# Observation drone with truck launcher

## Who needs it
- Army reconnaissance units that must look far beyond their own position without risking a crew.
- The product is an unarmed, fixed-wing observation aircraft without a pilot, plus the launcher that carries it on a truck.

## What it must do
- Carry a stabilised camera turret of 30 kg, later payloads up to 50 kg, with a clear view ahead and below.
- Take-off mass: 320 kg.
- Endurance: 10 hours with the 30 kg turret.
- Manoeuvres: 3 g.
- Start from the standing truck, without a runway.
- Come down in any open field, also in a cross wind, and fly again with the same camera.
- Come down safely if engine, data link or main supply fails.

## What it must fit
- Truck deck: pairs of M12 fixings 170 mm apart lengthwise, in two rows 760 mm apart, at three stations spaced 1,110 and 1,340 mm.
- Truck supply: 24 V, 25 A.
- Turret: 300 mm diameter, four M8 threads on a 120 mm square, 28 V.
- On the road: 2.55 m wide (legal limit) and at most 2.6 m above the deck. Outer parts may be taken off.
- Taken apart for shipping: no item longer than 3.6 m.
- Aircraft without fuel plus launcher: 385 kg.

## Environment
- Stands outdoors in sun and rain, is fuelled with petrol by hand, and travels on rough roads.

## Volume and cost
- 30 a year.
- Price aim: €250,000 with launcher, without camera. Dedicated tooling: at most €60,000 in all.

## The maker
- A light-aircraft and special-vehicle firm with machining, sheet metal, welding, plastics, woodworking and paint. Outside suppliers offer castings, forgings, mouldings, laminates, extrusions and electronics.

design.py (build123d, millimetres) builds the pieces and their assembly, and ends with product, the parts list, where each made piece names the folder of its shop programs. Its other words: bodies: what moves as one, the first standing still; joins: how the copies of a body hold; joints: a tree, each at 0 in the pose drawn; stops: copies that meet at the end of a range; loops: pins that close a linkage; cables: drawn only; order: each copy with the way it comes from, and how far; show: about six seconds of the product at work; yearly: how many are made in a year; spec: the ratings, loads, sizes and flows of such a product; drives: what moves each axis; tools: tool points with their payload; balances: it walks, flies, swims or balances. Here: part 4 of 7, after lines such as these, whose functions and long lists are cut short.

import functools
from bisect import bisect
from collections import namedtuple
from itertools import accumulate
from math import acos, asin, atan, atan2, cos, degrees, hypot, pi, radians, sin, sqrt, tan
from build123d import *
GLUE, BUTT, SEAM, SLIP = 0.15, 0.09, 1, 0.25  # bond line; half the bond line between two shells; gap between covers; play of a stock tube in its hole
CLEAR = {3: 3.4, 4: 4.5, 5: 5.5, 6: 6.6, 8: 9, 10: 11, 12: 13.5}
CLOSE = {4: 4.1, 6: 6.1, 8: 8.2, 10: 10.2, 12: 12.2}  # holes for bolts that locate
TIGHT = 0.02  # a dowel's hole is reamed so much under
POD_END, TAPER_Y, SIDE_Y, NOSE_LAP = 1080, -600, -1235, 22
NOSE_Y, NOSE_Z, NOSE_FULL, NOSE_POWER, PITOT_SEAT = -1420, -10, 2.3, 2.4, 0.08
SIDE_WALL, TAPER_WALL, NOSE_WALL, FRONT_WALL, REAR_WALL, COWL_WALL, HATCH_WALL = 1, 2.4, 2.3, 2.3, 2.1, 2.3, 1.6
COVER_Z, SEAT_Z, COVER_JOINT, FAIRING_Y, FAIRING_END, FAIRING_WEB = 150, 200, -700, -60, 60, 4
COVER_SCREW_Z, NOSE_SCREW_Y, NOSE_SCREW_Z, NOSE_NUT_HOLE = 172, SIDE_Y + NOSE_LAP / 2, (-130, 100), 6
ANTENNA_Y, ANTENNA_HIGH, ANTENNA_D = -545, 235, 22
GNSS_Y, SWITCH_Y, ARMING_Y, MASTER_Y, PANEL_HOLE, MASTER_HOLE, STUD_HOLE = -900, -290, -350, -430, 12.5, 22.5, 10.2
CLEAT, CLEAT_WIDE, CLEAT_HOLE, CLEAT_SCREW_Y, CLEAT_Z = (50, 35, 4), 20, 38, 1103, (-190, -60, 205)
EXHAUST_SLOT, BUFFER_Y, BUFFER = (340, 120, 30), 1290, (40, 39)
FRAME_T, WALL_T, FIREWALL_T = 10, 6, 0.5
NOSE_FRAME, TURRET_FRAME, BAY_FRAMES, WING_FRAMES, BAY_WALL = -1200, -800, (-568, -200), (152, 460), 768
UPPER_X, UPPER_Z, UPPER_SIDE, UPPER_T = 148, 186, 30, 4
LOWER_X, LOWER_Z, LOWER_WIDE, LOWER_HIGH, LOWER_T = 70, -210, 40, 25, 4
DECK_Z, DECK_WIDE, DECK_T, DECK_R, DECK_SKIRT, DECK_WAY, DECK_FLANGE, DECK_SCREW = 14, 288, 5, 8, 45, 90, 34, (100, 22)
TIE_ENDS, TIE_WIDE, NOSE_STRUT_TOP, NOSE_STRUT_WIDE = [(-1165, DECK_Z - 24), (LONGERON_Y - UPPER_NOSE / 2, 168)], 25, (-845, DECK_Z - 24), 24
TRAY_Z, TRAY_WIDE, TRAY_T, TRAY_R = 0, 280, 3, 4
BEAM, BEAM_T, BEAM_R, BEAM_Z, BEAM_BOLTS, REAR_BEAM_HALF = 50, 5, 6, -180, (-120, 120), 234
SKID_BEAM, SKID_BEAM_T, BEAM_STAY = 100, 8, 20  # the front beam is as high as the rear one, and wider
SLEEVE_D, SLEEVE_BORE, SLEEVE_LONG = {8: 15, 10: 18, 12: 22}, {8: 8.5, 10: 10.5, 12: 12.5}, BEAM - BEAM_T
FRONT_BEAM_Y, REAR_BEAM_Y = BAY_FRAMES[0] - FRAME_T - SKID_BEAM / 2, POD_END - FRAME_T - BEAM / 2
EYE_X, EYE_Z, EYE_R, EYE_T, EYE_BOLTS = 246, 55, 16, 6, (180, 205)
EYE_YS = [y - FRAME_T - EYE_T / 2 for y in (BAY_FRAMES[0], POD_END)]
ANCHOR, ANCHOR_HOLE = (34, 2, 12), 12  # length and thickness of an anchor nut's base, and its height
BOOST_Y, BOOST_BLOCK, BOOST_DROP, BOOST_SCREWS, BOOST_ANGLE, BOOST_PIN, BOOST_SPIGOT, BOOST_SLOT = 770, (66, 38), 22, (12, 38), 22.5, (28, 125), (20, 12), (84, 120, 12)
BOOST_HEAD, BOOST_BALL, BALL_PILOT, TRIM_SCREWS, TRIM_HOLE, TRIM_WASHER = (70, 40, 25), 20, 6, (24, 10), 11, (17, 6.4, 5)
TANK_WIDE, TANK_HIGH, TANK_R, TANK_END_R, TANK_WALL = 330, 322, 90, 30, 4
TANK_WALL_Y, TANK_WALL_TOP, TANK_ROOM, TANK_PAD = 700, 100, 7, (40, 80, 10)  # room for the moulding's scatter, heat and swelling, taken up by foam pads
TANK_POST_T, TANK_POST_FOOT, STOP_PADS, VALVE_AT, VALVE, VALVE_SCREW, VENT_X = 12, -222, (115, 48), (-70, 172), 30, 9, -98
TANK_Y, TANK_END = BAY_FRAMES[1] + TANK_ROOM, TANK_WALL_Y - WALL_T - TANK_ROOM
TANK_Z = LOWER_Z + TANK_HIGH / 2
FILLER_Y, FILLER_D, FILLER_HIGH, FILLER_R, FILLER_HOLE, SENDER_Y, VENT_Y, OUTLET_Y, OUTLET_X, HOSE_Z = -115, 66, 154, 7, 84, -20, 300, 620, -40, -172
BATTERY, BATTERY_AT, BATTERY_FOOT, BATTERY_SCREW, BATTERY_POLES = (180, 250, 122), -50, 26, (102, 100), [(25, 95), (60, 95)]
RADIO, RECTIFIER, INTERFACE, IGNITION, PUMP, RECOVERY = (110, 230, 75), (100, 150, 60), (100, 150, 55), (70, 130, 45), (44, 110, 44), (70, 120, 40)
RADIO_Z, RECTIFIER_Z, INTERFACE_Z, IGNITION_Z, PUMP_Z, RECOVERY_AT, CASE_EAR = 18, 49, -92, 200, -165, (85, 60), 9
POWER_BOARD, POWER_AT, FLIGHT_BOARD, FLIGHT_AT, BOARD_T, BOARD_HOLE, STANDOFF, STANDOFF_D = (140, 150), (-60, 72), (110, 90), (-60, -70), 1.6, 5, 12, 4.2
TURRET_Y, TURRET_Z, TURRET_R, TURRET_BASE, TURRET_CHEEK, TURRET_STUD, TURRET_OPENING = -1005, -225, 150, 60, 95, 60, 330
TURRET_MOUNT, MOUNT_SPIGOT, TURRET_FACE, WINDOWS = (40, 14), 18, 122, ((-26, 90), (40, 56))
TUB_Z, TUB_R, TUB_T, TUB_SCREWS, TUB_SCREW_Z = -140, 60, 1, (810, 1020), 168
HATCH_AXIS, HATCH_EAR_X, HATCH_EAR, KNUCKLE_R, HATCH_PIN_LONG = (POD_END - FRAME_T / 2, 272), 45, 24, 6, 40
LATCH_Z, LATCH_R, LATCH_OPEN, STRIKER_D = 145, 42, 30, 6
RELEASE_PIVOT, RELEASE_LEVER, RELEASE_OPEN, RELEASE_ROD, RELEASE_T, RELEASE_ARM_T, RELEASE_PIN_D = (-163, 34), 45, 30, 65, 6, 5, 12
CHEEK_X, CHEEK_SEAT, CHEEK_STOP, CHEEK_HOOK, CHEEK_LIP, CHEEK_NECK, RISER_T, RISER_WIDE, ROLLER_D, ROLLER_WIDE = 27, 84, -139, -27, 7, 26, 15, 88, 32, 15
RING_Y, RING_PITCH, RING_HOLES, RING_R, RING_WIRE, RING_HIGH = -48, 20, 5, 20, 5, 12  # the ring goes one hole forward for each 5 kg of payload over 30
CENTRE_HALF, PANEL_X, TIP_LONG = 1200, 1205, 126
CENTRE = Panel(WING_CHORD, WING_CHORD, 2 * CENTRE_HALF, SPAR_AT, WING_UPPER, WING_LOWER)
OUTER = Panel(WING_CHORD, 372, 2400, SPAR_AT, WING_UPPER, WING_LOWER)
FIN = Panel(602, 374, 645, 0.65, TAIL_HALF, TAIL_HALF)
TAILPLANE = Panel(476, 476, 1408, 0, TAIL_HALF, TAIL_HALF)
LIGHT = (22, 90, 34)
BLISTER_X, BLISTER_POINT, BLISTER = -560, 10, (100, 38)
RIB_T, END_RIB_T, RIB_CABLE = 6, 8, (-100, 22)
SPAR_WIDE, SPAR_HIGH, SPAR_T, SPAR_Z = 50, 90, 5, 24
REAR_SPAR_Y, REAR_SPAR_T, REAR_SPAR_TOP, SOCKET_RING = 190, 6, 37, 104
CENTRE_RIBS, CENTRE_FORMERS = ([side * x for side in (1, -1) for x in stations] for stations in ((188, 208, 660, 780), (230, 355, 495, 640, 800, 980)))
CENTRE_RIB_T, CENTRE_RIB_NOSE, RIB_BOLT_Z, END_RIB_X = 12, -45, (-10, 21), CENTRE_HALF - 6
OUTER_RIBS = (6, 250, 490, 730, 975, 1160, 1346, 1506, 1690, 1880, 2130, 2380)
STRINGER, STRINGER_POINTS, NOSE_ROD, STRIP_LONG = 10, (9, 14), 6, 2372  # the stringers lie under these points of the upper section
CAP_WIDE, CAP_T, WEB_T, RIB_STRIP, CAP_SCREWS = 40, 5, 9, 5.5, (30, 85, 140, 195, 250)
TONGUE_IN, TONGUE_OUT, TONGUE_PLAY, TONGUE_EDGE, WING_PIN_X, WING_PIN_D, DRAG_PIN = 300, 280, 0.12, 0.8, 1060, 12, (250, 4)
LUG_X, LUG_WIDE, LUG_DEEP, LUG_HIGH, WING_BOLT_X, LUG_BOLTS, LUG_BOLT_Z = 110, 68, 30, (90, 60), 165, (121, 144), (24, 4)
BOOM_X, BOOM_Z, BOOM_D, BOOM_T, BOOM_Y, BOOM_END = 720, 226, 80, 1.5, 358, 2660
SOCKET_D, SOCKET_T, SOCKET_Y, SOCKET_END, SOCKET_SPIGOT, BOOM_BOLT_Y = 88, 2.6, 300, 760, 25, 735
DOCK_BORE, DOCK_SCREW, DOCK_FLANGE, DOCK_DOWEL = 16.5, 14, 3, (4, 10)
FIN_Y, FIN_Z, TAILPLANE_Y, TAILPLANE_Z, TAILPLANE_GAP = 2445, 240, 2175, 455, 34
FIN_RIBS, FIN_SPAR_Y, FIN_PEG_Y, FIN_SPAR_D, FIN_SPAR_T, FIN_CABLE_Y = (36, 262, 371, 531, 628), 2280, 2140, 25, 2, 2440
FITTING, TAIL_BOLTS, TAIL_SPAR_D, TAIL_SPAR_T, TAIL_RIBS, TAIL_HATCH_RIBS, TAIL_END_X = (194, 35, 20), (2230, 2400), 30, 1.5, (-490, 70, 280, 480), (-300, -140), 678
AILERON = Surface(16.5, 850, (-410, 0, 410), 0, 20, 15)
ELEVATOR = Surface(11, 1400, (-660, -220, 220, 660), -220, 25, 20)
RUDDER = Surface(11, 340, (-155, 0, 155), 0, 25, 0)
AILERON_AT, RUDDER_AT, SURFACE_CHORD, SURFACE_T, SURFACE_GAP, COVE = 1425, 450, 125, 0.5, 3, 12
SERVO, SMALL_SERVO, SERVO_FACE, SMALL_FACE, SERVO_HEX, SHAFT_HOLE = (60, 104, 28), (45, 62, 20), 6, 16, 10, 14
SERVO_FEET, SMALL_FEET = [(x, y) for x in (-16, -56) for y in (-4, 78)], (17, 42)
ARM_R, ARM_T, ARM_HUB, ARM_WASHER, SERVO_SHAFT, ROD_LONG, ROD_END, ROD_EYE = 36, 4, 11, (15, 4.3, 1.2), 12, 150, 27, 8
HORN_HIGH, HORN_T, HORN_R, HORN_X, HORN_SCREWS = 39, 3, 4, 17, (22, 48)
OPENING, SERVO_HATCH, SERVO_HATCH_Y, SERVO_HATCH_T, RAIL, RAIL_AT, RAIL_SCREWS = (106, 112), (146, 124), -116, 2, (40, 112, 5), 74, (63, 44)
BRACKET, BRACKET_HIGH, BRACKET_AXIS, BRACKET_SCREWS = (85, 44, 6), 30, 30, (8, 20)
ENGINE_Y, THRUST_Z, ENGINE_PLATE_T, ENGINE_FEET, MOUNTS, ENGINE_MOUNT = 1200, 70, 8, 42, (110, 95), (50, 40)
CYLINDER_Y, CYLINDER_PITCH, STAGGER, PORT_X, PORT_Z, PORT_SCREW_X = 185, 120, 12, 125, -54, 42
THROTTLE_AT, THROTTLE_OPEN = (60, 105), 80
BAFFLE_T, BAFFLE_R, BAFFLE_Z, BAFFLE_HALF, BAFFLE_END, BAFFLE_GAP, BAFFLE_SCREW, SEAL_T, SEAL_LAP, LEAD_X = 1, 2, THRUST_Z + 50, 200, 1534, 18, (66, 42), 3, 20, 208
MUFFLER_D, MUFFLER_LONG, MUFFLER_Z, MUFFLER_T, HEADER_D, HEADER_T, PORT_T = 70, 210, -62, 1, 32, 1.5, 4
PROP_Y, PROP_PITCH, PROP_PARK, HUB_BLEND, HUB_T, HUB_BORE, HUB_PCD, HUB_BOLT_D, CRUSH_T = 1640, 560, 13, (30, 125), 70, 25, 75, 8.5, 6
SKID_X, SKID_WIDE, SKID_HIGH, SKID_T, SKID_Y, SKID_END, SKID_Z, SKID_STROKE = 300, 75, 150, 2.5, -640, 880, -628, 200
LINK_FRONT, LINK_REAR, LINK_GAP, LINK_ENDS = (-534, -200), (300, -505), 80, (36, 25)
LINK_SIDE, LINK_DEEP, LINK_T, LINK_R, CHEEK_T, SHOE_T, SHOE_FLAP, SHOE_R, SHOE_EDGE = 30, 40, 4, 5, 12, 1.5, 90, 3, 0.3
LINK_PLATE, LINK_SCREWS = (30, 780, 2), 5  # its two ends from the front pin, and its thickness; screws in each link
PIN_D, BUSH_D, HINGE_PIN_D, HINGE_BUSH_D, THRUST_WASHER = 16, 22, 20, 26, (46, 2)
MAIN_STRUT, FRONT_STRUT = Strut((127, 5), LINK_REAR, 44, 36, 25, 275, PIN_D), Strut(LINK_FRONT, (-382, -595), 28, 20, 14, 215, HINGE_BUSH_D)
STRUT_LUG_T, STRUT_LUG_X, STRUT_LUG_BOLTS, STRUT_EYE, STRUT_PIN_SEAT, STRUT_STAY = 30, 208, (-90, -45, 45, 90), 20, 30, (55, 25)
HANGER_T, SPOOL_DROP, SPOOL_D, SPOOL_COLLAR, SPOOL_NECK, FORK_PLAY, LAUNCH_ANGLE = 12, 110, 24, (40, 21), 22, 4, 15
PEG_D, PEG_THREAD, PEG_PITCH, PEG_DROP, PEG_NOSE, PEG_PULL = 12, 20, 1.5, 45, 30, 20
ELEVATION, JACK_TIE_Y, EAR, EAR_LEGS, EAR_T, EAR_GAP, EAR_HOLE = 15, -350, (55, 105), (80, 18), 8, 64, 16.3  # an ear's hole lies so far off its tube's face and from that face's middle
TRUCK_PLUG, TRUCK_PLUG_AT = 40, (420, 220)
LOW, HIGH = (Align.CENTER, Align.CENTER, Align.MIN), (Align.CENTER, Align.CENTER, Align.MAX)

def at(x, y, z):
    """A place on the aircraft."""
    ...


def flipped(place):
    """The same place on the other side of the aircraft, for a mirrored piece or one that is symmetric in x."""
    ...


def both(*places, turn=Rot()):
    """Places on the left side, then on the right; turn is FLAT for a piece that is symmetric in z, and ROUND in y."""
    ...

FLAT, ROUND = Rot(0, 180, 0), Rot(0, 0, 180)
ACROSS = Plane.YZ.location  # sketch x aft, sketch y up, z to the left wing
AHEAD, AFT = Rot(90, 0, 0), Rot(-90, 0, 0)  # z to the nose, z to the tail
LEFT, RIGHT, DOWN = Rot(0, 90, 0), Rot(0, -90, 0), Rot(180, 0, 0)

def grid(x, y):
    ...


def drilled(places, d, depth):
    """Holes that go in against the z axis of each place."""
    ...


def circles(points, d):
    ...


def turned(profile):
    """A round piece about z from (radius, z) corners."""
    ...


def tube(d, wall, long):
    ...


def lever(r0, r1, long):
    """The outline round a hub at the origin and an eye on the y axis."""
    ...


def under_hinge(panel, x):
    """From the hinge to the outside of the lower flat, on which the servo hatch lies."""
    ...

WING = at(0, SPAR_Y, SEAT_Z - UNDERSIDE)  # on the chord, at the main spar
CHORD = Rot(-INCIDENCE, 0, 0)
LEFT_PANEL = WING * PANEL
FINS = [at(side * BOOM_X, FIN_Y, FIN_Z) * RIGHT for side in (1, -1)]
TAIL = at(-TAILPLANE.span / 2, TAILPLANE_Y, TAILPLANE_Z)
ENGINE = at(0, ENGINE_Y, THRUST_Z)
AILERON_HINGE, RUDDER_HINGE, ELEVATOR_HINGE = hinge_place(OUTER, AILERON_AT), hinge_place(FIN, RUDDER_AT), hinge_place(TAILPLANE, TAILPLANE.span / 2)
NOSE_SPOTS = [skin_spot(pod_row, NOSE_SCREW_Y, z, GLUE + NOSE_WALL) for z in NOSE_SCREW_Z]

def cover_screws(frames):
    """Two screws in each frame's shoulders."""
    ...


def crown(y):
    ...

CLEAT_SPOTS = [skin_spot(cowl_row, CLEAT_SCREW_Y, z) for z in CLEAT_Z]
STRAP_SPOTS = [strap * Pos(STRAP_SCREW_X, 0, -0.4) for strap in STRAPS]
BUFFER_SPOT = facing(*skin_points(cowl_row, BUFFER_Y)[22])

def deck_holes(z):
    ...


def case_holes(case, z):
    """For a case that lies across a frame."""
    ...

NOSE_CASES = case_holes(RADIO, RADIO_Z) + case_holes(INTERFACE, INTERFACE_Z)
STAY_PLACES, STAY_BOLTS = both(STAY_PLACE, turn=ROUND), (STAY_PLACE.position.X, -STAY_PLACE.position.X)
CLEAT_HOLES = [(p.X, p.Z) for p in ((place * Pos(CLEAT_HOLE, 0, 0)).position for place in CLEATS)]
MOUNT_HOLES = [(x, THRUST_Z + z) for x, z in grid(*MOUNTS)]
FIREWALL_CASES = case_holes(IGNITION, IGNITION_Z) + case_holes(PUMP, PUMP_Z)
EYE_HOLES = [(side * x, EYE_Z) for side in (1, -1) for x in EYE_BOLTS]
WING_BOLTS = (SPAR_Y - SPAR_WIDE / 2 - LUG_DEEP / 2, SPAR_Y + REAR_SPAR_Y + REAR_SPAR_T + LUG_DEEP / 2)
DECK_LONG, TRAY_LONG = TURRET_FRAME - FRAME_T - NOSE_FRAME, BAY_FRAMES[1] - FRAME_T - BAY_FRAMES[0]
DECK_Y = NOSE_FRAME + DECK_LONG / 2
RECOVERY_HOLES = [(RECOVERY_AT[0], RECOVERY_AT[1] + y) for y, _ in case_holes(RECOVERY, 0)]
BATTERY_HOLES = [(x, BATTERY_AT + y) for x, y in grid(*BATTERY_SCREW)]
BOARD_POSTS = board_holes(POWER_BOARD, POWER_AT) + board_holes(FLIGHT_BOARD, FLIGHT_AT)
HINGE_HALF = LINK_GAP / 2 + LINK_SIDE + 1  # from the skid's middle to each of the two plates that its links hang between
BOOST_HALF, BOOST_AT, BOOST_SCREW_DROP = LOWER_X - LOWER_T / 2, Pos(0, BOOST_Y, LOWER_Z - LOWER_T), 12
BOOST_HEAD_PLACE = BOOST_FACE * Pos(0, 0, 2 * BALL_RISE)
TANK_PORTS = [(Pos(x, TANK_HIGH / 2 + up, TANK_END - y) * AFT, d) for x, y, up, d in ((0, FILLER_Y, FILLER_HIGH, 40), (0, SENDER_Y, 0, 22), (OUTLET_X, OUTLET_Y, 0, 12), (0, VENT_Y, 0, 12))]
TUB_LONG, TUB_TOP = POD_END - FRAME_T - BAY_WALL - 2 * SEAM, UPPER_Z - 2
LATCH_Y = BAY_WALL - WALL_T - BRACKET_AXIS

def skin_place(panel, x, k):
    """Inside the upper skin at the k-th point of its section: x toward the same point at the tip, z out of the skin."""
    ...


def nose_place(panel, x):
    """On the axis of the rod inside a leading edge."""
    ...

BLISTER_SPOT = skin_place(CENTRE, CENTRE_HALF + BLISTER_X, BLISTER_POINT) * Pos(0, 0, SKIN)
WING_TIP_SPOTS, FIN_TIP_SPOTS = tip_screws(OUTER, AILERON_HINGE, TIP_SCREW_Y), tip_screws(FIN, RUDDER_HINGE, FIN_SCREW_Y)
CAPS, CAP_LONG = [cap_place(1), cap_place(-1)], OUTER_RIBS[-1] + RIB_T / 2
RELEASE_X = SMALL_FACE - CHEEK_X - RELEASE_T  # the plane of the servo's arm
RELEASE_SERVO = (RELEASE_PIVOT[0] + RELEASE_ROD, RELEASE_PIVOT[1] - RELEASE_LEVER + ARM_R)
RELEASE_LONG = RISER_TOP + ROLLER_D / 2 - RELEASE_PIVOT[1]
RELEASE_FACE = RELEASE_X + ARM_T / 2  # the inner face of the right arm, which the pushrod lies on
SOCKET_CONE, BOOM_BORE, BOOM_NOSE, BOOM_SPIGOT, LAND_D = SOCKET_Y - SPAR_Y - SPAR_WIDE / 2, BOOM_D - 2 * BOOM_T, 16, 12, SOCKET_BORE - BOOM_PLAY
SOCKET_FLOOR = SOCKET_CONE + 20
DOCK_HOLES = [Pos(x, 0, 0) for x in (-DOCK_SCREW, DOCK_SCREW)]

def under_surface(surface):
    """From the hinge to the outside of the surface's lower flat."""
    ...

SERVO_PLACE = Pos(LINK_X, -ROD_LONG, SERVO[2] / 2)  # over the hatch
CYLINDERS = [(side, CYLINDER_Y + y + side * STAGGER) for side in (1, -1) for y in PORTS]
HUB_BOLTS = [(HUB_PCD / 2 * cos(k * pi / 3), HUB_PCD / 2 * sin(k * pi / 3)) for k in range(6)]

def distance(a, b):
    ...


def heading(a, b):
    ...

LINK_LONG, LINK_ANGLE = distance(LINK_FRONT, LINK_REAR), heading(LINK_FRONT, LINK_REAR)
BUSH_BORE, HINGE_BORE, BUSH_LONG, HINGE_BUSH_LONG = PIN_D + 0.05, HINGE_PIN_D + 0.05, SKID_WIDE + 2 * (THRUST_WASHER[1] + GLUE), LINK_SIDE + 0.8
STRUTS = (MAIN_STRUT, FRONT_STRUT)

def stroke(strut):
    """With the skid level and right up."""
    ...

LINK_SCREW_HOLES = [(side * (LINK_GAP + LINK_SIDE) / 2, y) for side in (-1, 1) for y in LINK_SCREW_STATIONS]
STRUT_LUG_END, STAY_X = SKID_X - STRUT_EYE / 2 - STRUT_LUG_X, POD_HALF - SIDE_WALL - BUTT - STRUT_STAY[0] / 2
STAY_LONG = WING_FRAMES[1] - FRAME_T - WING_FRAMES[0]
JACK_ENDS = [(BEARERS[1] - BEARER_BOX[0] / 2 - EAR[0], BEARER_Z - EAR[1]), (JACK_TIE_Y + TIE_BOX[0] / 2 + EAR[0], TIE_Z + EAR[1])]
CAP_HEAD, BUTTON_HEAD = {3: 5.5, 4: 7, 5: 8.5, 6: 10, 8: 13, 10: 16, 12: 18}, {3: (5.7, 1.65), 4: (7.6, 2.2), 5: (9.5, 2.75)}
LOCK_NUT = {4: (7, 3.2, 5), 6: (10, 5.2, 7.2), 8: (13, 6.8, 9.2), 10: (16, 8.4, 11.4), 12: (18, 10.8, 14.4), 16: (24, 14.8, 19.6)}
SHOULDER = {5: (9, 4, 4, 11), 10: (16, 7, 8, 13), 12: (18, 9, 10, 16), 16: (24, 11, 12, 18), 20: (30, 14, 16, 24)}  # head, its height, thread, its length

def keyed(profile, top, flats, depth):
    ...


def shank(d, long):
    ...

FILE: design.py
def dowel(d, long):
    return turned([(0, 0), (0.4 * d, 0), (d / 2, 0.1 * d), (d / 2, long - 0.1 * d), (0.4 * d, long), (0, long)])


@functools.cache
def cap_screw(d, long):
    r = CAP_HEAD[d] / 2
    return keyed([*shank(d, long), (d / 2, 0), (r, 0), (r, 0.9 * d), (0.9 * r, d), (0, d)], d, 0.8 * d, 0.55 * d)


@functools.cache
def button_screw(d, long):
    across, high = BUTTON_HEAD[d]
    return keyed([*shank(d, long), (d / 2, 0), (across / 2, 0), (across / 2, 0.15 * high), (0.45 * across, 0.4 * high), (0.21 * across, high), (0, high)], high, 0.6 * d, 0.6 * high)


@functools.cache
def shoulder_screw(d, grip):
    head, high, thread, long = SHOULDER[d]
    return keyed([*shank(thread, grip + long), (thread / 2, -grip), (d / 2 - 0.02, -grip), (d / 2 - 0.02, 0), (head / 2, 0), (head / 2, high - 0.5), (head / 2 - 0.5, high), (0, high)], high, d / 2, high / 2)


@functools.cache
def sunk_screw():
    return keyed([*shank(6, 16), (3, -3.72), (6.72, 0), (0, 0)], 0, 4, 2.5)


@functools.cache
def tapping_screw():
    return turned([(0, -13), (0.4, -13), (2.1, -9.6), (2.1, 0), (4, 0), (4, 2), (2.6, 3.5), (0, 3.5)])


@functools.cache
def nut(d, flats, high, collar=0):
    with BuildPart() as part:
        with BuildSketch():
            RegularPolygon(flats / 2, 6, major_radius=False)
        extrude(amount=high)
        if collar:
            Cylinder(0.46 * flats, collar, align=LOW)
        Cylinder(d / 2, 40, mode=Mode.SUBTRACT)
    return part.part


def lock_nut(d):
    return nut(d, *LOCK_NUT[d])


@functools.cache
def ring(d, bore, long):
    return tube(d, (d - bore) / 2, long)


# ---------------------------------------------------------------- bought units, to their outside sizes

def servo_case(size, face, feet):
    """x along the output shaft, whose arm lies in x = 0."""
    wide, long, high = size
    with BuildPart() as part:
        with Locations((-face, -high / 2 - 1, 0)):
            Box(wide, long, high, align=(Align.MAX, Align.MIN, Align.CENTER))
        fillet(part.edges().filter_by(Axis.X), 3)
        drilled([Pos(-face, 0, 0) * LEFT], SERVO_SHAFT + 0.1, 12)
        for place, d in feet:
            drilled([place], d, 9)
    return part.part


SERVO_HOLES = [(Pos(x, y, -SERVO[2] / 2) * DOWN, 4) for x, y in SERVO_FEET]
SMALL_HOLES = [(Pos(-SMALL_FACE, y, 0) * LEFT, 3) for y in SMALL_FEET]


def servo_output(face):
    with BuildPart() as part:
        with Locations((0, 0, -ARM_T / 2)):
            Cylinder(SERVO_SHAFT / 2, face + 10 - ARM_T / 2, align=HIGH)
        with BuildSketch(Plane.XY.offset(-ARM_T / 2)):
            RegularPolygon((SERVO_HEX + TIGHT) / 2, 6, major_radius=False)
        extrude(amount=ARM_T - 0.2)
        drilled([Pos(0, 0, ARM_T / 2)], 4, 11)
    return part.part


def make_rod_end():
    """The eye about z, its female shank along y."""
    with BuildPart() as part:
        Cylinder(7, 6)
        Cylinder(4.2, ROD_EYE)
        with Locations(Pos(0, 5, 0) * AFT):
            Cylinder(3.4, ROD_END - 5, align=LOW)
        Cylinder(2.5, ROD_EYE, mode=Mode.SUBTRACT)
        drilled([Pos(0, ROD_END, 0) * AFT], 4, 16)
    return part.part


PORT_HOLES = [Pos(side * PORT_X + x, y, PORT_Z) * DOWN for side, y in CYLINDERS for x in (-PORT_SCREW_X, PORT_SCREW_X)]
ENGINE_HOLES = [Pos(x, 0, z) * AHEAD for x, z in grid(ENGINE_FEET, ENGINE_FEET)]
THROTTLE_Y, FLANGE_Y, FLANGE_T = BRACKET_AXIS + ROD_LONG, PROP_Y - HUB_T / 2 - ENGINE_Y, 14


def make_engine():
    """Generator, crankcase, four finned cylinders with their plugs, carburettor and air filter; y aft from its feet."""
    with BuildPart() as part:
        add(turned([(0, 0), (70, 0), (70, 54), (62, 60), (58, 315), (40, 322), (28, 380), (0, 380)]).moved(AFT))
        with BuildSketch(Plane.XZ.offset(-70)):
            RectangleRounded(130, 130, 28)
        extrude(amount=-240)
        for side, y in CYLINDERS:
            axis = Plane((0, y, 0), (0, 1, 0), (side, 0, 0))
            with Locations(axis.offset(60)):
                Cylinder(38, 134, align=LOW)
                Cylinder(8, 158, align=LOW)
            with BuildSketch(*[axis.offset(x) for x in range(84, 192, 13)]):
                RectangleRounded(100, 100, 24)
            extrude(amount=3)
            with Locations((side * PORT_X, y, PORT_Z)):
                Box(2 * PORT_SCREW_X + 18, 48, 26, align=LOW)
            drilled([Pos(side * PORT_X, y, PORT_Z) * DOWN], HEADER_D - 3, 14)
        with Locations((0, THROTTLE_Y, 60)):
            Box(80, 56, 66, align=LOW)
        with Locations(Pos(0, THROTTLE_Y + 28, 101) * AFT):
            Cylinder(34, 72, align=LOW)
        drilled([Pos(40, THROTTLE_Y, THROTTLE_AT[1]) * LEFT], 8.1, 30)
        drilled([Pos(0, 380, 0) * AFT], 30.1, 50)
        drilled(PORT_HOLES, 6, 14)
        drilled(ENGINE_HOLES, 8, 20)
    return part.part


def make_crankshaft():
    """Its propeller flange has a 25 spigot and six M8 on a 75 circle."""
    with BuildPart() as part:
        add(turned([(0, 330 - FLANGE_Y), (15, 330 - FLANGE_Y), (15, -FLANGE_T - 8), (24, -FLANGE_T), (52, -FLANGE_T), (52, 0), (HUB_BORE / 2 - 0.1, 0), (HUB_BORE / 2 - 0.1, 19), (HUB_BORE / 2 - 1, 20), (0, 20)]))
        drilled([Pos(x, y, 0) for x, y in HUB_BOLTS], 8, FLANGE_T)
    return part.part


def make_throttle_lever():
    with BuildPart() as part:
        extrude(lever(8, 6, ARM_R), ARM_T / 2, both=True)
        Cylinder(4, THROTTLE_AT[0] - 10, align=HIGH)
        drilled([Pos(0, ARM_R, ARM_T / 2)], CLOSE[4], ARM_T)
    return part.part


def rubber_mount(size, d, stud, second):
    """A stud below, and one of the length second above."""
    r, high = size[0] / 2, size[1]
    top = [(d / 2, high), (d / 2, high + second), (0, high + second)]
    return turned([*shank(d, stud), (d / 2, 0), (r, 0), (r, 3), (r - 3, high / 3), (r - 3, 2 * high / 3), (r, high - 3), (r, high), *top])


def make_turret_mount():
    """One lies each side of the deck, and the turret's screw passes through both: the upper one carries it in compression, and it can't fall."""
    (d, high), r, bore = TURRET_MOUNT, MOUNT_SPIGOT / 2 - 0.1, SLEEVE_BORE[8] / 2
    return turned([(bore, -DECK_T / 2), (r, -DECK_T / 2), (r, 0), (d / 2 - 2, 0), (d / 2 - 2, high - 3), (d / 2, high - 3), (d / 2, high), (bore, high)])


def make_hatch_buffer():
    r, high = BUFFER[0] / 2, BUFFER[1]
    return turned([*shank(6, 12), (3, 0), (r, 0), (r, 4), (0.85 * r, 0.6 * high), (0.5 * r, 0.92 * high), (0, high)])


TURRET_DROP = DECK_Z - TURRET_MOUNT[1] - TURRET_BASE - TURRET_Z  # from the base's underside to the ball's middle


def make_turret_base():
    with BuildPart() as part:
        Cylinder(110, TURRET_BASE, align=HIGH)
        chamfer(part.edges().filter_by(GeomType.CIRCLE), 4)
        drilled([Pos(x, y, 0) for x, y in grid(TURRET_STUD, TURRET_STUD)], 8, 16)
        drilled([Pos(0, 0, -TURRET_BASE) * DOWN], 80.2, 20)
    return part.part


def make_turret_yoke():
    with BuildPart() as part:
        with BuildSketch(Plane.XZ):
            with BuildLine():
                RadiusArc((0, -TURRET_R), (TURRET_R, 0), -TURRET_R)
                Polyline((TURRET_R, 0), (TURRET_R, TURRET_DROP - 20), (TURRET_R - 20, TURRET_DROP - 0.5), (40, TURRET_DROP - 0.5), (40, TURRET_DROP + 20), (0, TURRET_DROP + 20), (0, -TURRET_R))
            make_face()
        revolve(axis=Axis.Z)
        Cylinder(TURRET_R + 1, 2 * TURRET_CHEEK, rotation=(0, 90, 0), mode=Mode.SUBTRACT)
        with Locations((0, 0, 90)):
            Box(2 * TURRET_CHEEK, 400, 200, align=HIGH, mode=Mode.SUBTRACT)
        Cylinder(25.1, 2 * TURRET_CHEEK + 30, rotation=(0, 90, 0), mode=Mode.SUBTRACT)
    return part.part


def window_sketch(play):
    with BuildSketch(Plane.XZ) as sketch:
        for x, d in WINDOWS:
            with Locations((x, 0)):
                Circle(d / 2 + play)
    return sketch.sketch


def make_turret_ball():
    with BuildPart() as part:
        Sphere(TURRET_R - 1)
        with Locations((0, -TURRET_FACE, 0)):
            Box(2 * TURRET_CHEEK - 1, 400, 400, align=(Align.CENTER, Align.MIN, Align.CENTER), mode=Mode.INTERSECT)
        Cylinder(25, 2 * TURRET_CHEEK + 29, rotation=(0, 90, 0))
        extrude(window_sketch(0.1).moved(Pos(0, -TURRET_FACE, 0)), 8, dir=(0, 1, 0), mode=Mode.SUBTRACT)
    return part.part


def make_turret_window():
    """Day camera and thermal camera."""
    with BuildPart() as part:
        extrude(window_sketch(0), 5)
    return part.part


def strut_cylinder(strut):
    """Its eye about z, its body along y."""
    r, floor, gland, rod, bore = strut.body / 2, strut.piston - 20 - stroke(strut), strut.piston + strut.bore, strut.rod / 2 + 0.05, strut.bore / 2 + 0.05
    with BuildPart() as part:
        add(turned([(0, 12), (9.5, 12), (9.5, 36), (r, 48), (r, strut.piston), (r + 2, strut.piston), (r + 2, gland), (rod, gland), (rod, strut.piston), (bore, strut.piston), (bore, floor), (0, floor)]).moved(AFT))
        Cylinder(18, STRUT_EYE - 0.4)
        Cylinder(strut.hole / 2 + 0.02, STRUT_EYE, mode=Mode.SUBTRACT)
    return part.part


def strut_rod(strut):
    long = distance(strut.top, strut.foot)
    with BuildPart() as part:
        with Locations(Pos(0, strut.piston - 20, 0) * AFT):
            Cylinder(strut.bore / 2, 20, align=LOW)
            Cylinder(strut.rod / 2, long - strut.piston - 2, align=LOW)
            Cylinder(min(strut.rod, STRUT_EYE - 1) / 2, long - strut.piston + 6, align=LOW)
        with Locations((0, long, 0)):
            Cylinder(19, STRUT_EYE)
            Cylinder(BUSH_D / 2, STRUT_EYE, mode=Mode.SUBTRACT)
    return part.part


JACK_LONG, JACK_EYE = distance(*JACK_ENDS), EAR_GAP - 1


def make_jack_case():
    """Its eye about z, its body along y; the motor lies beside it, with the gland for its lead."""
    with BuildPart() as part:
        add(turned([(0, 14), (18, 14), (18, 95), (35, 105), (35, 560), (22.6, 560), (22.6, 180), (0, 180)]).moved(AFT))
        with Locations((0, 125, 35)):
            Box(72, 40, 142)
        with Locations(Pos(0, 145, 72) * AFT):
            Cylinder(32, 170, align=LOW)
            Cylinder(11, 190, align=LOW)
        Cylinder(22, JACK_EYE)
        Cylinder(PIN_D / 2 + 0.05, JACK_EYE, mode=Mode.SUBTRACT)
    return part.part


def make_truck_plug():
    """It lies on the truck's deck, at the end of the jack's lead."""
    return turned([(0, 0), (8, 0), (12, 25), (TRUCK_PLUG / 2, 35), (TRUCK_PLUG / 2, 110), (16, 110), (16, 95), (0, 95)])


def make_jack_ram():
    with BuildPart() as part:
        with Locations(Pos(0, 182, 0) * AFT):
            Cylinder(22.5, JACK_LONG - 182 - 14, align=LOW)
        with Locations((0, JACK_LONG, 0)):
            Cylinder(22, JACK_EYE)
            Cylinder(PIN_D / 2 + 0.05, JACK_EYE, mode=Mode.SUBTRACT)
    return part.part


def make_peg_body():
    """Screwed into a rear fork by its hexagon."""
    bore, chamber = PEG_D / 2 + 0.05, PEG_PULL + 8
    with BuildPart() as part:
        add(turned([(bore, -PEG_NOSE), (PEG_THREAD / 2, -PEG_NOSE), (PEG_THREAD / 2, 0), (11, 0), (11, 35), (4.05, 35), (4.05, chamber), (8.1, chamber), (8.1, 0), (bore, 0)]))
        with BuildSketch():
            RegularPolygon(12, 6, major_radius=False)
            Circle(10, mode=Mode.SUBTRACT)
        extrude(amount=12)
    return part.part


def make_cradle_peg():
    """Stands in the aircraft's hanger for the road; drawn back and turned before launch, it stays out."""
    r, tip = PEG_D / 2, 1 - PEG_NOSE - PEG_PULL
    return turned([(0, tip), (r - 2, tip), (r, tip + 4), (r, 0), (8, 0), (8, 8), (4, 8), (4, 35.5), (11, 35.5), (11, 46), (16, 52), (16, 60), (0, 62)])


def make_anchor_nut():
    """The nut floats 1 each way in a cage, whose base lies against the longeron's web and can't turn."""
    long, base, high = ANCHOR
    with BuildPart() as part:
        Box(UPPER_SIDE - UPPER_T - 2 * GLUE, long, base, align=LOW)
        Box(22, 22, high, align=LOW)
        Cylinder(5, high, align=LOW, mode=Mode.SUBTRACT)
    return part.part


def make_release_roller():
    """Its side plates are clamped, and its outer ring runs on needles between them."""
    bore, plates, rim = 6, 12, ROLLER_D / 2
    return turned([(bore, 0), (plates, 0), (plates, 0.5), (rim, 0.5), (rim, ROLLER_WIDE - 0.5), (plates, ROLLER_WIDE - 0.5), (plates, ROLLER_WIDE), (bore, ROLLER_WIDE)])


def make_riser_ring():
    """A swivel with its ring folded aft."""
    with BuildPart() as part:
        add(turned([*shank(12, RISER_T), (6, 0), (17, 0), (17, 2 * RING_HIGH - 6), (13, 2 * RING_HIGH - 3), (0, 2 * RING_HIGH - 3)]))
        with Locations((0, RING_R + 10, RING_HIGH)):
            Torus(RING_R, RING_WIRE)
    return part.part


def case(size, fins=0):
    """A sealed box with a fixing ear at each end."""
    wide, long, high = size
    with BuildPart() as part:
        with BuildSketch():
            RectangleRounded(wide, long, 6)
        extrude(amount=high)
        chamfer(part.edges().group_by(Axis.Z)[-1], 2)
        with BuildSketch():
            SlotOverall(long + 4 * CASE_EAR, 2 * CASE_EAR + 4, rotation=90)
            circles([(0, x) for x, _ in case_holes(size, 0)], CLEAR[4])
        extrude(amount=3)
        if fins:
            with Locations((0, 0, high)), GridLocations(12, 1, fins, 1):
                Box(6, long, 20, mode=Mode.SUBTRACT)
    return part.part


def make_battery():
    """It stands on two rails, clear of the turret's screws."""
    with BuildPart() as part:
        with BuildSketch(Plane.XY.offset(BATTERY_FOOT)):
            RectangleRounded(*BATTERY[:2], 10)
        extrude(amount=BATTERY[2])
        with BuildSketch():
            with Locations((-BATTERY[0] / 2 - 5, 0), (BATTERY[0] / 2 + 5, 0)):
                RectangleRounded(28, 2 * BATTERY_SCREW[1] + 20, 6)
            circles(grid(*BATTERY_SCREW), CLEAR[5])
        extrude(amount=BATTERY_FOOT)
        with Locations(*[(x, y, BATTERY_FOOT + BATTERY[2]) for x, y in BATTERY_POLES]):
            Cylinder(9, 8, align=LOW)
    return part.part


PACK_LONG = TUB_LONG - 16


def make_parachute():
    """Packed in its bag, with a spring-loaded pilot chute on top."""
    with BuildPart() as part:
        with BuildSketch(Plane.XZ):
            RectangleRounded(2 * (UPPER_X - TUB_T) - 8, SEAT_Z + 14 - TUB_Z, TUB_R, align=(Align.CENTER, Align.MIN))
        extrude(amount=-PACK_LONG)
        fillet(part.edges().group_by(Axis.Y)[0] + part.edges().group_by(Axis.Y)[-1], 25)
    return part.part


def make_antenna():
    r = ANTENNA_D / 2
    return turned([(0, -12), (6, -12), (6, 0), (34, 0), (34, 4), (r + 4, 26), (r, 45), (r - 1, ANTENNA_HIGH - 6), (r - 6, ANTENNA_HIGH), (0, ANTENNA_HIGH)])


def make_satellite_antenna():
    return turned([(0, -12), (6, -12), (6, 0), (30, 0), (30, 5), (22, 12), (0, 14)])


def panel_switch():
    return turned([(0, -32), (5, -32), (5, -14), (6, -14), (6, 0), (11, 0), (11, 3), (7, 5), (7, 12), (0, 13)])


def make_arming_switch():
    """Its key, which carries a streamer, comes out only at ARMED; turned to SAFE, it parts the recovery unit's cell and both its servo outputs."""
    with BuildPart() as part:
        add(turned([(0, -32), (5, -32), (5, -14), (6, -14), (6, 0), (11, 0), (11, 3), (8, 6), (0, 6)]))
        with Locations((0, 0, 6)):
            Box(2, 9, 5, align=HIGH, mode=Mode.SUBTRACT)
    return part.part


MASTER_STUDS, MASTER_DEEP = (-11, 11), 62


def make_master_switch():
    """It comes through the cover from below; a nut on top holds it, and its two studs take the battery's leads."""
    with BuildPart() as part:
        add(turned([(0, 12 - MASTER_DEEP), (20, 12 - MASTER_DEEP), (20, -REAR_WALL - 0.7), (11, -REAR_WALL - 0.7), (11, 9), (8, 9), (8, 18), (0, 19)]))
        with Locations(*[(x, 0, -MASTER_DEEP) for x in MASTER_STUDS]):
            Cylinder(3, 12, align=LOW)
    return part.part


def make_wing_antenna():
    r, high = BLISTER[0] / 2, BLISTER[1]
    return turned([(0, -12), (6, -12), (6, 0), (r, 0), (r, 3), (0.45 * r, 0.6 * high), (0.15 * r, high - 2), (0, high)])


def make_earth_socket():
    """The fuel hose's earthing lead is plugged into it."""
    return turned([(0, -14), (5, -14), (5, 0), (16, 0), (16, 4), (11, 7), (11, 14), (3, 14), (3, 2), (0, 2)])


def make_pitot():
    return turned([(0, -14), (5, -14), (5, 0), (14, 0), (6, 16), (5, 100), (1.5, 110), (0, 110)])


def make_tip_light():
    high, long, wide = LIGHT
    with BuildPart() as part:
        with BuildSketch():
            Ellipse(wide / 2, long / 2)
        for f in (0.5, 0.8, 0.97):
            with BuildSketch(Plane.XY.offset(high * f)):
                Ellipse(wide / 2 * sqrt(1 - f * f), long / 2 * sqrt(1 - f * f))
        loft()
        Cylinder(5, 12, align=HIGH)
    return part.part


def barb(hole):
    """The part of a fitting that goes through the tank's wall and catches behind it."""
    r = hole / 2
    return [(r - 1, -TANK_WALL - 7), (r + 0.35, -TANK_WALL - 1), (r + 0.35, -TANK_WALL - 0.1), (r - 0.02, -TANK_WALL - 0.1), (r - 0.02, 0)]


def make_filler_cap():
    """Its rubber plug swells behind the neck's rim when its lever is shut"""
    return turned([(0, -TANK_WALL - 7), *barb(TANK_PORTS[0][1]), (31, 0), (31, 10), (27, 14), (0, 14)])


def make_level_sender():
    return turned([(0, 12 - TANK_HIGH), (6, 12 - TANK_HIGH), (6, -TANK_WALL - 7), *barb(TANK_PORTS[1][1]), (24, 0), (24, 12), (0, 14)])


VALVE_HOLES, VALVE_BARB = [Pos(x, 0, 0) * AFT for x in (-VALVE_SCREW, VALVE_SCREW)], 18


def make_fuel_valve():
    """Shut unless its coil is fed. It stands above the full tank's level, so that no line behind it can siphon; y aft from its back."""
    with BuildPart() as part:
        Box(VALVE, VALVE, VALVE, align=(Align.CENTER, Align.MAX, Align.CENTER))
        middle = Pos(0, -VALVE / 2, 0)
        with Locations(middle * AHEAD, middle * DOWN):
            Cylinder(4, VALVE / 2 + VALVE_BARB, align=LOW)
        with Locations(middle * RIGHT):
            Cylinder(13, VALVE / 2 + 34, align=LOW)
        drilled(VALVE_HOLES, 4, 10)
    return part.part


def make_tank_outlet():
    return turned([(2.5, -TANK_WALL - 7), *barb(TANK_PORTS[2][1]), (11, 0), (11, 5), (4, 5), (4, 24), (2.5, 24)])


def grommet(hole):
    """Pushed into a panel, up to its collar."""
    r = hole / 2
    return turned([(r - 2.5, -11), (r + 0.15, -11), (r + 0.15, 0), (r + 3, 0), (r + 3, 2), (r - 2.5, 2)])


def make_filler_grommet():
    """It grips the tank's neck, so that what is spilt runs off outside."""
    r, neck = FILLER_HOLE / 2, FILLER_D / 2 - 0.8
    return turned([(neck, -8), (r + 0.15, -8), (r + 0.15, 0), (r + 6, 0), (r + 5, 3), (neck, 3)])


def make_nose_nut():
    """Its shank is pressed into the nose's side from within."""
    r = NOSE_NUT_HOLE / 2 + 0.04
    return turned([(2, -2.2), (r, -2.2), (r, 0), (4.5, 0), (4.5, 4), (2, 4)])


def make_tube_cap():
    r = FIN_SPAR_D / 2 - FIN_SPAR_T - 0.05
    return turned([(0, -10), (r, -10), (r, 0), (FIN_SPAR_D / 2, 0), (FIN_SPAR_D / 2 - 3, 1.5), (0, 2)])


def make_socket():
    """A keyed 7-pole circular socket: M16 x 1.5 into its panel, M14 x 1 for the plug."""
    return turned([(0, -8), (8, -8), (8, 0), (11, 0), (11, 3), (7, 3), (7, 13), (0, 13)])


def make_plug():
    return turned([(0, 13.2), (7, 13.2), (7, 3), (11, 3), (11, 20), (8, 24), (6, 44), (0, 44)])


def docking_half(profile, key, mode):
    """A flange with two screw holes, and a key or keyway along its top."""
    with BuildPart() as part:
        add(turned(profile))
        with BuildSketch():
            SlotCenterToCenter(2 * DOCK_SCREW, 10)
        extrude(amount=DOCK_FLANGE)
        drilled([hole * Pos(0, 0, DOCK_FLANGE) for hole in DOCK_HOLES], CLEAR[3], DOCK_FLANGE)
        add(key, mode=mode)
    return part.part


def make_docking_socket():
    return docking_half([(0, -8), (8, -8), (8, 0), (10, 0), (10, DOCK_FLANGE), (7, DOCK_FLANGE), (7, 13), (0, 13)], Solid.make_box(2, 2, 9).moved(Pos(-1, 6, DOCK_FLANGE)), Mode.ADD)


def make_docking_plug():
    """The boom's socket slides into its mouth as the boom goes home, so that no lead lies loose in the tube."""
    return docking_half([(0, -8), (8, -8), (8, 0), (10, 0), (10, 18), (8.5, 18), (7.1, 16), (7.1, 7), (0, 7)], Solid.make_box(2.4, 2.3, 11).moved(Pos(-1.2, -8.3, 7)), Mode.SUBTRACT)


# ---------------------------------------------------------------- where things sit

def frame_place(y):
    return at(0, y, 0) * AHEAD


def on_frame(y, points, way):
    return [at(x, y, z) * way for x, z in points]


def lying(place, *ends):
    """For a bar or rod built along z, that lies along the x axis of a place from its first end on."""
    return place * Pos(ends[0], 0, 0) * LEFT


POD = at(0, 0, 0)
COVER_SCREWS = [POD * place for place in cover_screws([TURRET_FRAME]) + cover_screws(BAY_FRAMES)]
CROWNS = [POD * crown(y) for y in (ANTENNA_Y, SWITCH_Y, GNSS_Y, MASTER_Y, ARMING_Y)]
NOSE_TIP = TAPER_Y - (TAPER_Y - NOSE_Y) * (1 - PITOT_SEAT ** 2) ** (1 / NOSE_POWER)
PITOT = at(0, NOSE_TIP - NOSE_WALL - GLUE, NOSE_Z) * AHEAD
DECK, TRAY = at(0, DECK_Y, DECK_Z), at(0, BAY_FRAMES[0] + TRAY_LONG / 2, TRAY_Z)
DECK_SCREWS = [floor * Pos(x, side * inside, z) * (AHEAD if side > 0 else AFT) for floor, inside in ((TRAY, TRAY_LONG / 2 - TRAY_T), (DECK, DECK_LONG / 2 - DECK_T)) for side in (1, -1) for x, z in deck_holes(0)]
FIREWALL_Y = POD_END + FIREWALL_T
NOSE_FACE = NOSE_FRAME - FRAME_T
CASE_SCREWS = on_frame(NOSE_FACE - 3, NOSE_CASES, AHEAD) + on_frame(TURRET_FRAME + 3, case_holes(RECTIFIER, RECTIFIER_Z), AFT) + on_frame(FIREWALL_Y + 3, FIREWALL_CASES, AFT)
BOARD_SCREWS = [TRAY * Pos(x, y, STANDOFF + BOARD_T) for x, y in BOARD_POSTS]
BATTERY_PLACE, BATTERY_SCREWS = DECK * Pos(0, BATTERY_AT, DECK_T), [DECK * Pos(x, y, DECK_T + BATTERY_FOOT) for x, y in BATTERY_HOLES]
NOSE_SCREWS = both(*(POD * spot for spot in NOSE_SPOTS))
BEAM_SCREWS = [at(x, REAR_BEAM_Y - BEAM / 2, BEAM_Z) * AHEAD for x in BEAM_BOLTS]
STAY_SCREWS = [at(x, FRONT_BEAM_Y - SKID_BEAM / 2, BEAM_Z) * AHEAD for x in STAY_BOLTS]

EYES = [place for y in EYE_YS for place in both(at(EYE_X, y, EYE_Z) * AHEAD, turn=FLAT)]
EYE_SCREWS = [place for y in EYE_YS for place in on_frame(y - EYE_T / 2, EYE_HOLES, AHEAD)]
TIE_BOLTS = both(at(UPPER_X, *TIE_ENDS[0]) * LEFT, at(UPPER_X + UPPER_T, *TIE_ENDS[1]) * LEFT)
NOSE_STRUT_BOLTS = both(at(DECK_WIDE / 2 + FRAME_T, *NOSE_STRUT_TOP) * LEFT)
BOOSTER_SCREWS = both(*(POD * BOOST_AT * Pos(BOOST_HALF + LOWER_T, y, -BOOST_SCREW_DROP) * LEFT for y in BOOST_SCREWS))
TRIM_WASHERS = [POD * BOOST_HEAD_PLACE * Pos(x, y, BOOST_HEAD[2]) for x, y in grid(*TRIM_SCREWS)]
RECOVERY_PLACE, RECOVERY_SCREWS = TRAY * Pos(*RECOVERY_AT, TRAY_T), [TRAY * Pos(x, y, TRAY_T + 3) for x, y in RECOVERY_HOLES]
PAD_Z, STRUT_Z = 18, MAIN_STRUT.top[1]
PADS = [at(0, BAY_FRAMES[1], PAD_Z) * AFT * Rot(0, 0, 90), *both(at(STAY_X - STRUT_STAY[0] / 2, WING_FRAMES[0] + STAY_LONG / 2, STRUT_Z) * RIGHT),
        *(at(0, y - FRAME_T / 2, TANK_Z + TANK_HIGH / 2 + TANK_ROOM) * DOWN * Rot(0, 0, 90) for y in WING_FRAMES), *(at(x, TANK_WALL_Y - WALL_T, TANK_Z + z) * AHEAD for x, z in grid(*STOP_PADS))]
TANK_POSTS = both(at(UPPER_X - GLUE - TANK_POST_T / 2, (TANK_WALL_Y + BAY_WALL - WALL_T) / 2, UPPER_Z) * ACROSS, turn=FLAT)
VALVE_PLACE = at(VALVE_AT[0], BAY_WALL - WALL_T, VALVE_AT[1])
VALVE_SCREWS = [VALVE_PLACE * hole * Pos(0, 0, WALL_T) for hole in VALVE_HOLES]
TANK = at(0, TANK_END, TANK_Z) * AHEAD
TUB_BOLTS = both(*(at(UPPER_X - TUB_T, y, TUB_SCREW_Z) * RIGHT for y in TUB_SCREWS))
TURRET_STUDS = [DECK * Pos(x, y, DECK_T) for x, y in grid(TURRET_STUD, TURRET_STUD)]
BALL = at(0, TURRET_Y, TURRET_Z)
HATCH, HATCH_PIN, LATCH = at(0, 0, SEAT_Z), at(0, *HATCH_AXIS), at(0, LATCH_Y, LATCH_Z) * ROUND
STRIKER = LATCH * Pos(-15, 0, LATCH_R) * RIGHT
MOUNT_SCREWS = on_frame(POD_END - FRAME_T, MOUNT_HOLES, AHEAD)
MOUNT_NUTS = on_frame(ENGINE_Y, MOUNT_HOLES, AFT)
COWL_SCREWS = both(*(POD * spot for spot in CLEAT_SPOTS + STRAP_SPOTS))
CLEAT_SCREWS = on_frame(FIREWALL_Y + CLEAT[2], CLEAT_HOLES, AFT)
BUFFERS, BAFFLE_SCREWS = both(POD * BUFFER_SPOT), on_frame(ENGINE_Y + BAFFLE_T, [(x, THRUST_Z + z) for x, z in grid(*BAFFLE_SCREW)], AFT)
EXHAUSTS = [ENGINE * Pos(side * PORT_X, CYLINDER_Y + side * STAGGER, PORT_Z) for side in (1, -1)]
PORT_SCREWS = [ENGINE * place * Pos(0, 0, PORT_T) for place in PORT_HOLES]
ENGINE_SCREWS = [ENGINE * place * Pos(0, 0, ENGINE_PLATE_T) for place in ENGINE_HOLES]
PROP = at(0, PROP_Y, THRUST_Z) * Rot(0, PROP_PARK, 0) * AFT
PROP_SCREWS = [PROP * Pos(x, y, HUB_T / 2 + CRUSH_T) for x, y in HUB_BOLTS]

LUGS = both(*(at(LUG_X, y, UPPER_Z) for y in WING_BOLTS), turn=ROUND)
WING_SCREWS = both(*(at(WING_BOLT_X, y, UPPER_Z + high) for y, high in zip(WING_BOLTS, LUG_HIGH)))
FRONT_LUG_SCREWS = both(*(WING * Pos(x, SPAR_T - SPAR_WIDE / 2 + SLEEVE_LONG, LUG_BOLT_Z[0]) * AFT for x in LUG_BOLTS))
REAR_LUG_SCREWS = both(*(WING * Pos(x, REAR_SPAR_Y, LUG_BOLT_Z[1]) * AHEAD for x in LUG_BOLTS))
RIB_BOLTS = [WING * Pos(x, REAR_SPAR_Y + REAR_SPAR_T, z) * AFT for x in CENTRE_RIBS for z in RIB_BOLT_Z]
WING_PINS = both(WING * Pos(WING_PIN_X, 0, SPAR_Z + SPAR_HIGH / 2))
END_FACE = END_RIB_X + END_RIB_T / 2
SOCKETS, DOCKS = both(WING * Pos(END_FACE, *RIB_CABLE) * LEFT), both(at(BOOM_X, SOCKET_Y - SOCKET_CONE + SOCKET_FLOOR, BOOM_Z) * AFT)
BOOM_DOCKS = both(at(BOOM_X, BOOM_Y - BOOM_NOSE, BOOM_Z) * AHEAD)
DOCK_SCREWS = [dock * hole * Pos(0, 0, DOCK_FLANGE) for dock in DOCKS + BOOM_DOCKS for hole in DOCK_HOLES]
NOSE_DOWELS = [place for y, d in ((SOCKET_Y + (SOCKET_FLOOR - SOCKET_CONE) / 2, SOCKET_D), (BOOM_Y + BOOM_SPIGOT / 2, BOOM_D)) for place in both(at(BOOM_X, y, BOOM_Z + d / 2 - GLUE) * DOWN)]
CENTRE_SKIN = WING * CHORD * Pos(-CENTRE_HALF, 0, 0)
WING_ANTENNA, STRIP_X = CENTRE_SKIN * BLISTER_SPOT, OUTER_RIBS[0] + END_RIB_T / 2 + 1
NOSE_RODS = [*both(lying(LEFT_PANEL * CHORD * nose_place(OUTER, STRIP_X), 0)), lying(WING * CHORD * nose_place(CENTRE, 0), -STRIP_LONG / 2)]
STRINGERS = both(*(LEFT_PANEL * CHORD * skin_place(OUTER, STRIP_X, point) * Pos(0, 0, -GLUE) * ACROSS for point in STRINGER_POINTS))
OUTER_RIB_PLACES = [both(LEFT_PANEL * Pos(x, 0, 0) * ACROSS, turn=FLAT) for x in OUTER_RIBS]
FIN_RIB_PLACES = [both(flipped(FINS[1] * Pos(x, 0, 0) * ACROSS) * FLAT, turn=FLAT) for x in FIN_RIBS]
RING = WING * Pos(0, RING_Y, CHEEK_SEAT + RISER_T)
CAP_BOLTS = both(*(LEFT_PANEL * cap * Pos(x, 0, 0) for cap in CAPS for x in CAP_SCREWS))
TIPS = both(LEFT_PANEL * CHORD * Pos(OUTER.span + GLUE, 0, 0))
TIP_SCREWS = both(*(LEFT_PANEL * CHORD * spot for spot in WING_TIP_SPOTS)) + both(*(flipped(FINS[1] * spot) for spot in FIN_TIP_SPOTS))
BOOM_BOLTS = both(at(BOOM_X, BOOM_BOLT_Y, BOOM_Z + SOCKET_D / 2))
FIN_BOLTS = both(*(at(BOOM_X + BOOM_D / 2, y, BOOM_Z) * LEFT for y in (FIN_SPAR_Y, FIN_PEG_Y)))
TAIL_SCREWS = both(*(at(BOOM_X + FITTING[1] / 2, y, TAILPLANE_Z) * LEFT for y in TAIL_BOLTS))
RELEASE = WING * Pos(RELEASE_FACE - RELEASE_ARM_T / 2, *RELEASE_PIVOT)
RELEASE_ARMS, PIVOT_SPACER_PLACES = both(RELEASE * ACROSS, turn=FLAT), both(lying(WING * Pos(0, *RELEASE_PIVOT), 0.1 - CHEEK_X))
RELEASE_PIN = WING * Pos(CHEEK_X + RELEASE_T, *RELEASE_PIVOT) * LEFT
ROLLER = WING * Pos(RELEASE_FACE, RELEASE_PIVOT[0], RELEASE_PIVOT[1] + RELEASE_LONG) * LEFT  # on the right arm's inner face
ROLLER_SCREW = ROLLER * Pos(0, 0, 2 * ROLLER_WIDE + RELEASE_ARM_T)
THROTTLE, THROTTLE_SHUT = ENGINE * Pos(THROTTLE_AT[0], THROTTLE_Y, THROTTLE_AT[1]), 90 - THROTTLE_OPEN / 2

# Left and right aileron, elevator, left and right rudder: the surface, its hinge at neutral, and the way from there to the servo hatch
Control = namedtuple("Control", "name surface hinge hatch")
LEFT_AILERON, RIGHT_RUDDER = LEFT_PANEL * CHORD * AILERON_HINGE, FINS[1] * RUDDER_HINGE
CONTROLS = [Control("left aileron", AILERON, LEFT_AILERON, under_hinge(OUTER, AILERON_AT)), Control("right aileron", AILERON, flipped(LEFT_AILERON), under_hinge(OUTER, AILERON_AT)),
            Control("elevator", ELEVATOR, TAIL * ELEVATOR_HINGE, under_hinge(TAILPLANE, 0)),
            Control("left rudder", RUDDER, flipped(RIGHT_RUDDER), under_hinge(FIN, RUDDER_AT)), Control("right rudder", RUDDER, RIGHT_RUDDER, under_hinge(FIN, RUDDER_AT))]
SURFACES = [c.hinge * Rot(-c.surface.droop, 0, 0) for c in CONTROLS]
HORNS = [place * under_surface(c.surface) * Pos(c.surface.horn, 0, 0) for c, place in zip(CONTROLS, SURFACES)]
HATCHES = [c.hinge * c.hatch * Pos(c.surface.horn, 0, 0) for c in CONTROLS]
HORN_BOLTS = [horn * Pos(0, y, -HORN_T) * DOWN for horn in HORNS for y in HORN_SCREWS]
HATCH_SCREWS = [hatch * Pos(x, SERVO_HATCH_Y + y, -SERVO_HATCH_T) * DOWN for hatch in HATCHES for x, y in grid(*RAIL_SCREWS)]
SERVO_SCREWS = [hatch * SERVO_PLACE * foot * Pos(0, 0, SERVO_HATCH_T) for hatch in HATCHES for foot, _ in SERVO_HOLES]
COVE_PLACES = [[c.hinge * Pos((a + b) / 2, 0, 0) * ACROSS for a, b in zip(c.surface.hinges, c.surface.hinges[1:])] for c in CONTROLS]

Linkage = namedtuple("Linkage", "servo arm ends pins")


def linkage(servo, target, long, side):
    """A servo's arm, the two ends of its pushrod and their pins, for a pushrod that reaches the place target."""
    far = (servo.inverse() * target).position
    reach = hypot(far.Y, far.Z)
    turn = atan2(far.Z, far.Y) + side * acos((ARM_R ** 2 + reach ** 2 - long ** 2) / (2 * ARM_R * reach))
    points = [(ARM_R * cos(turn), ARM_R * sin(turn)), (far.Y, far.Z)]
    slope = degrees(atan2(far.Z - points[0][1], far.Y - points[0][0]))
    ends = [servo * Pos(ARM_T / 2 + ROD_EYE / 2 + 0.1, *p) * Rot(slope + 180 * k, 0, 0) * LEFT for k, p in enumerate(points)]
    return Linkage(servo, servo * Rot(degrees(turn), 0, 0) * LEFT, ends, [servo * Pos(ARM_T / 2, *p) * LEFT for p in points])


LINKAGES = [linkage(hatch * SERVO_PLACE, horn * Pos(0, 0, -HORN_HIGH), ROD_LONG, -1) for hatch, horn in zip(HATCHES, HORNS)]
LINKAGES += [linkage(THROTTLE * Pos(0, -ROD_LONG, 0), THROTTLE * Rot(THROTTLE_SHUT, 0, 0) * Pos(0, ARM_R, 0), ROD_LONG, 1),
             linkage(WING * Pos(RELEASE_X, *RELEASE_SERVO), RELEASE * Pos(0, 0, -RELEASE_LEVER), RELEASE_ROD, 1)]
SMALL_SERVOS = [LINKAGES[5].servo, LINKAGES[6].servo, LATCH]
HOOK = LATCH * ACROSS
ARMS = [link.arm for link in LINKAGES] + [HOOK]
SMALL_SCREWS = [servo * foot * Pos(0, 0, BRACKET[2]) for servo in SMALL_SERVOS for foot, _ in SMALL_HOLES]
BRACKETS = [servo * Pos(0, -BRACKET_AXIS, 0) for servo in (SMALL_SERVOS[0], LATCH)]
BRACKET_BOLTS = [bracket * Pos(x, -thick, 0) * AHEAD for bracket, thick in zip(BRACKETS, (ENGINE_PLATE_T, WALL_T)) for x in BRACKET_SCREWS]
LINK_GRIP = ROD_EYE + 0.2
LINK_PINS = [pin * Pos(0, 0, LINK_GRIP) for link in LINKAGES for pin in link.pins]
LINK_NUTS = [pin * Pos(0, 0, -thick) * DOWN for link, far in zip(LINKAGES, [HORN_T] * 5 + [ARM_T, RELEASE_ARM_T]) for pin, thick in zip(link.pins, (ARM_T, far))]

SIDES = (1, -1)
LINK_XS = (SKID_X - (LINK_GAP + LINK_SIDE) / 2, SKID_X + (LINK_GAP + LINK_SIDE) / 2)
LINKS = both(*(at(x, *LINK_FRONT) * Rot(LINK_ANGLE - 90, 0, 0) for x in LINK_XS))
LINK_PLATES = both(at(SKID_X, *LINK_FRONT) * Rot(LINK_ANGLE, 0, 0) * Pos(0, 0, LINK_DEEP / 2))
LINK_PLATE_SCREWS = [place * Pos(x, y, LINK_PLATE[2]) for place in LINK_PLATES for x, y in LINK_SCREW_HOLES]
HINGE_BUSHES = both(at(SKID_X - LINK_GAP / 2, *LINK_FRONT) * RIGHT, at(SKID_X + LINK_GAP / 2, *LINK_FRONT) * LEFT)
LINK_BUSHES, STRUT_BUSHES = (both(*(at(SKID_X - BUSH_LONG / 2, *pin) * LEFT for pin in pins)) for pins in ((MAIN_STRUT.foot, FRONT_STRUT.foot), (LINK_FRONT,)))
THRUST_WASHERS = both(*(at(SKID_X + side * (SKID_WIDE / 2 + GLUE), *LINK_REAR) * turn for side, turn in ((1, LEFT), (-1, RIGHT))))
EYE_SPACERS = both(*(at(SKID_X + side * (STRUT_EYE / 2 + 0.2), *strut.foot) * turn for strut in STRUTS for side, turn in ((1, LEFT), (-1, RIGHT))))
HANGER_X = SKID_X - HINGE_HALF - HANGER_T / 2
SKID_GRIPS = (HANGER_T + 2 * HINGE_HALF + CHEEK_T, LINK_GAP + 2 * LINK_SIDE, LINK_GAP)
HINGE_PINS, MAIN_PINS, SKID_PINS = both(at(SKID_X + HINGE_HALF + CHEEK_T, *LINK_FRONT) * LEFT), both(at(SKID_X - SKID_GRIPS[1] / 2, *LINK_REAR) * RIGHT), both(at(SKID_X + LINK_GAP / 2, *FRONT_STRUT.foot) * LEFT)
STRUT_PLACES = [[at(side * SKID_X, *strut.top) * Rot(heading(strut.top, strut.foot), 0, 0) * LEFT for side in SIDES] for strut in STRUTS]
STRUT_BOLTS = both(at(SKID_X + STRUT_EYE / 2, *MAIN_STRUT.top) * LEFT)
LUG_FACE = at(STRUT_LUG_X, MAIN_STRUT.top[0] - STRUT_LUG_T / 2, STRUT_Z) * AHEAD
STRUT_LUG_SCREWS = both(*(Pos(0, 0, z) * LUG_FACE for z in STRUT_LUG_BOLTS))
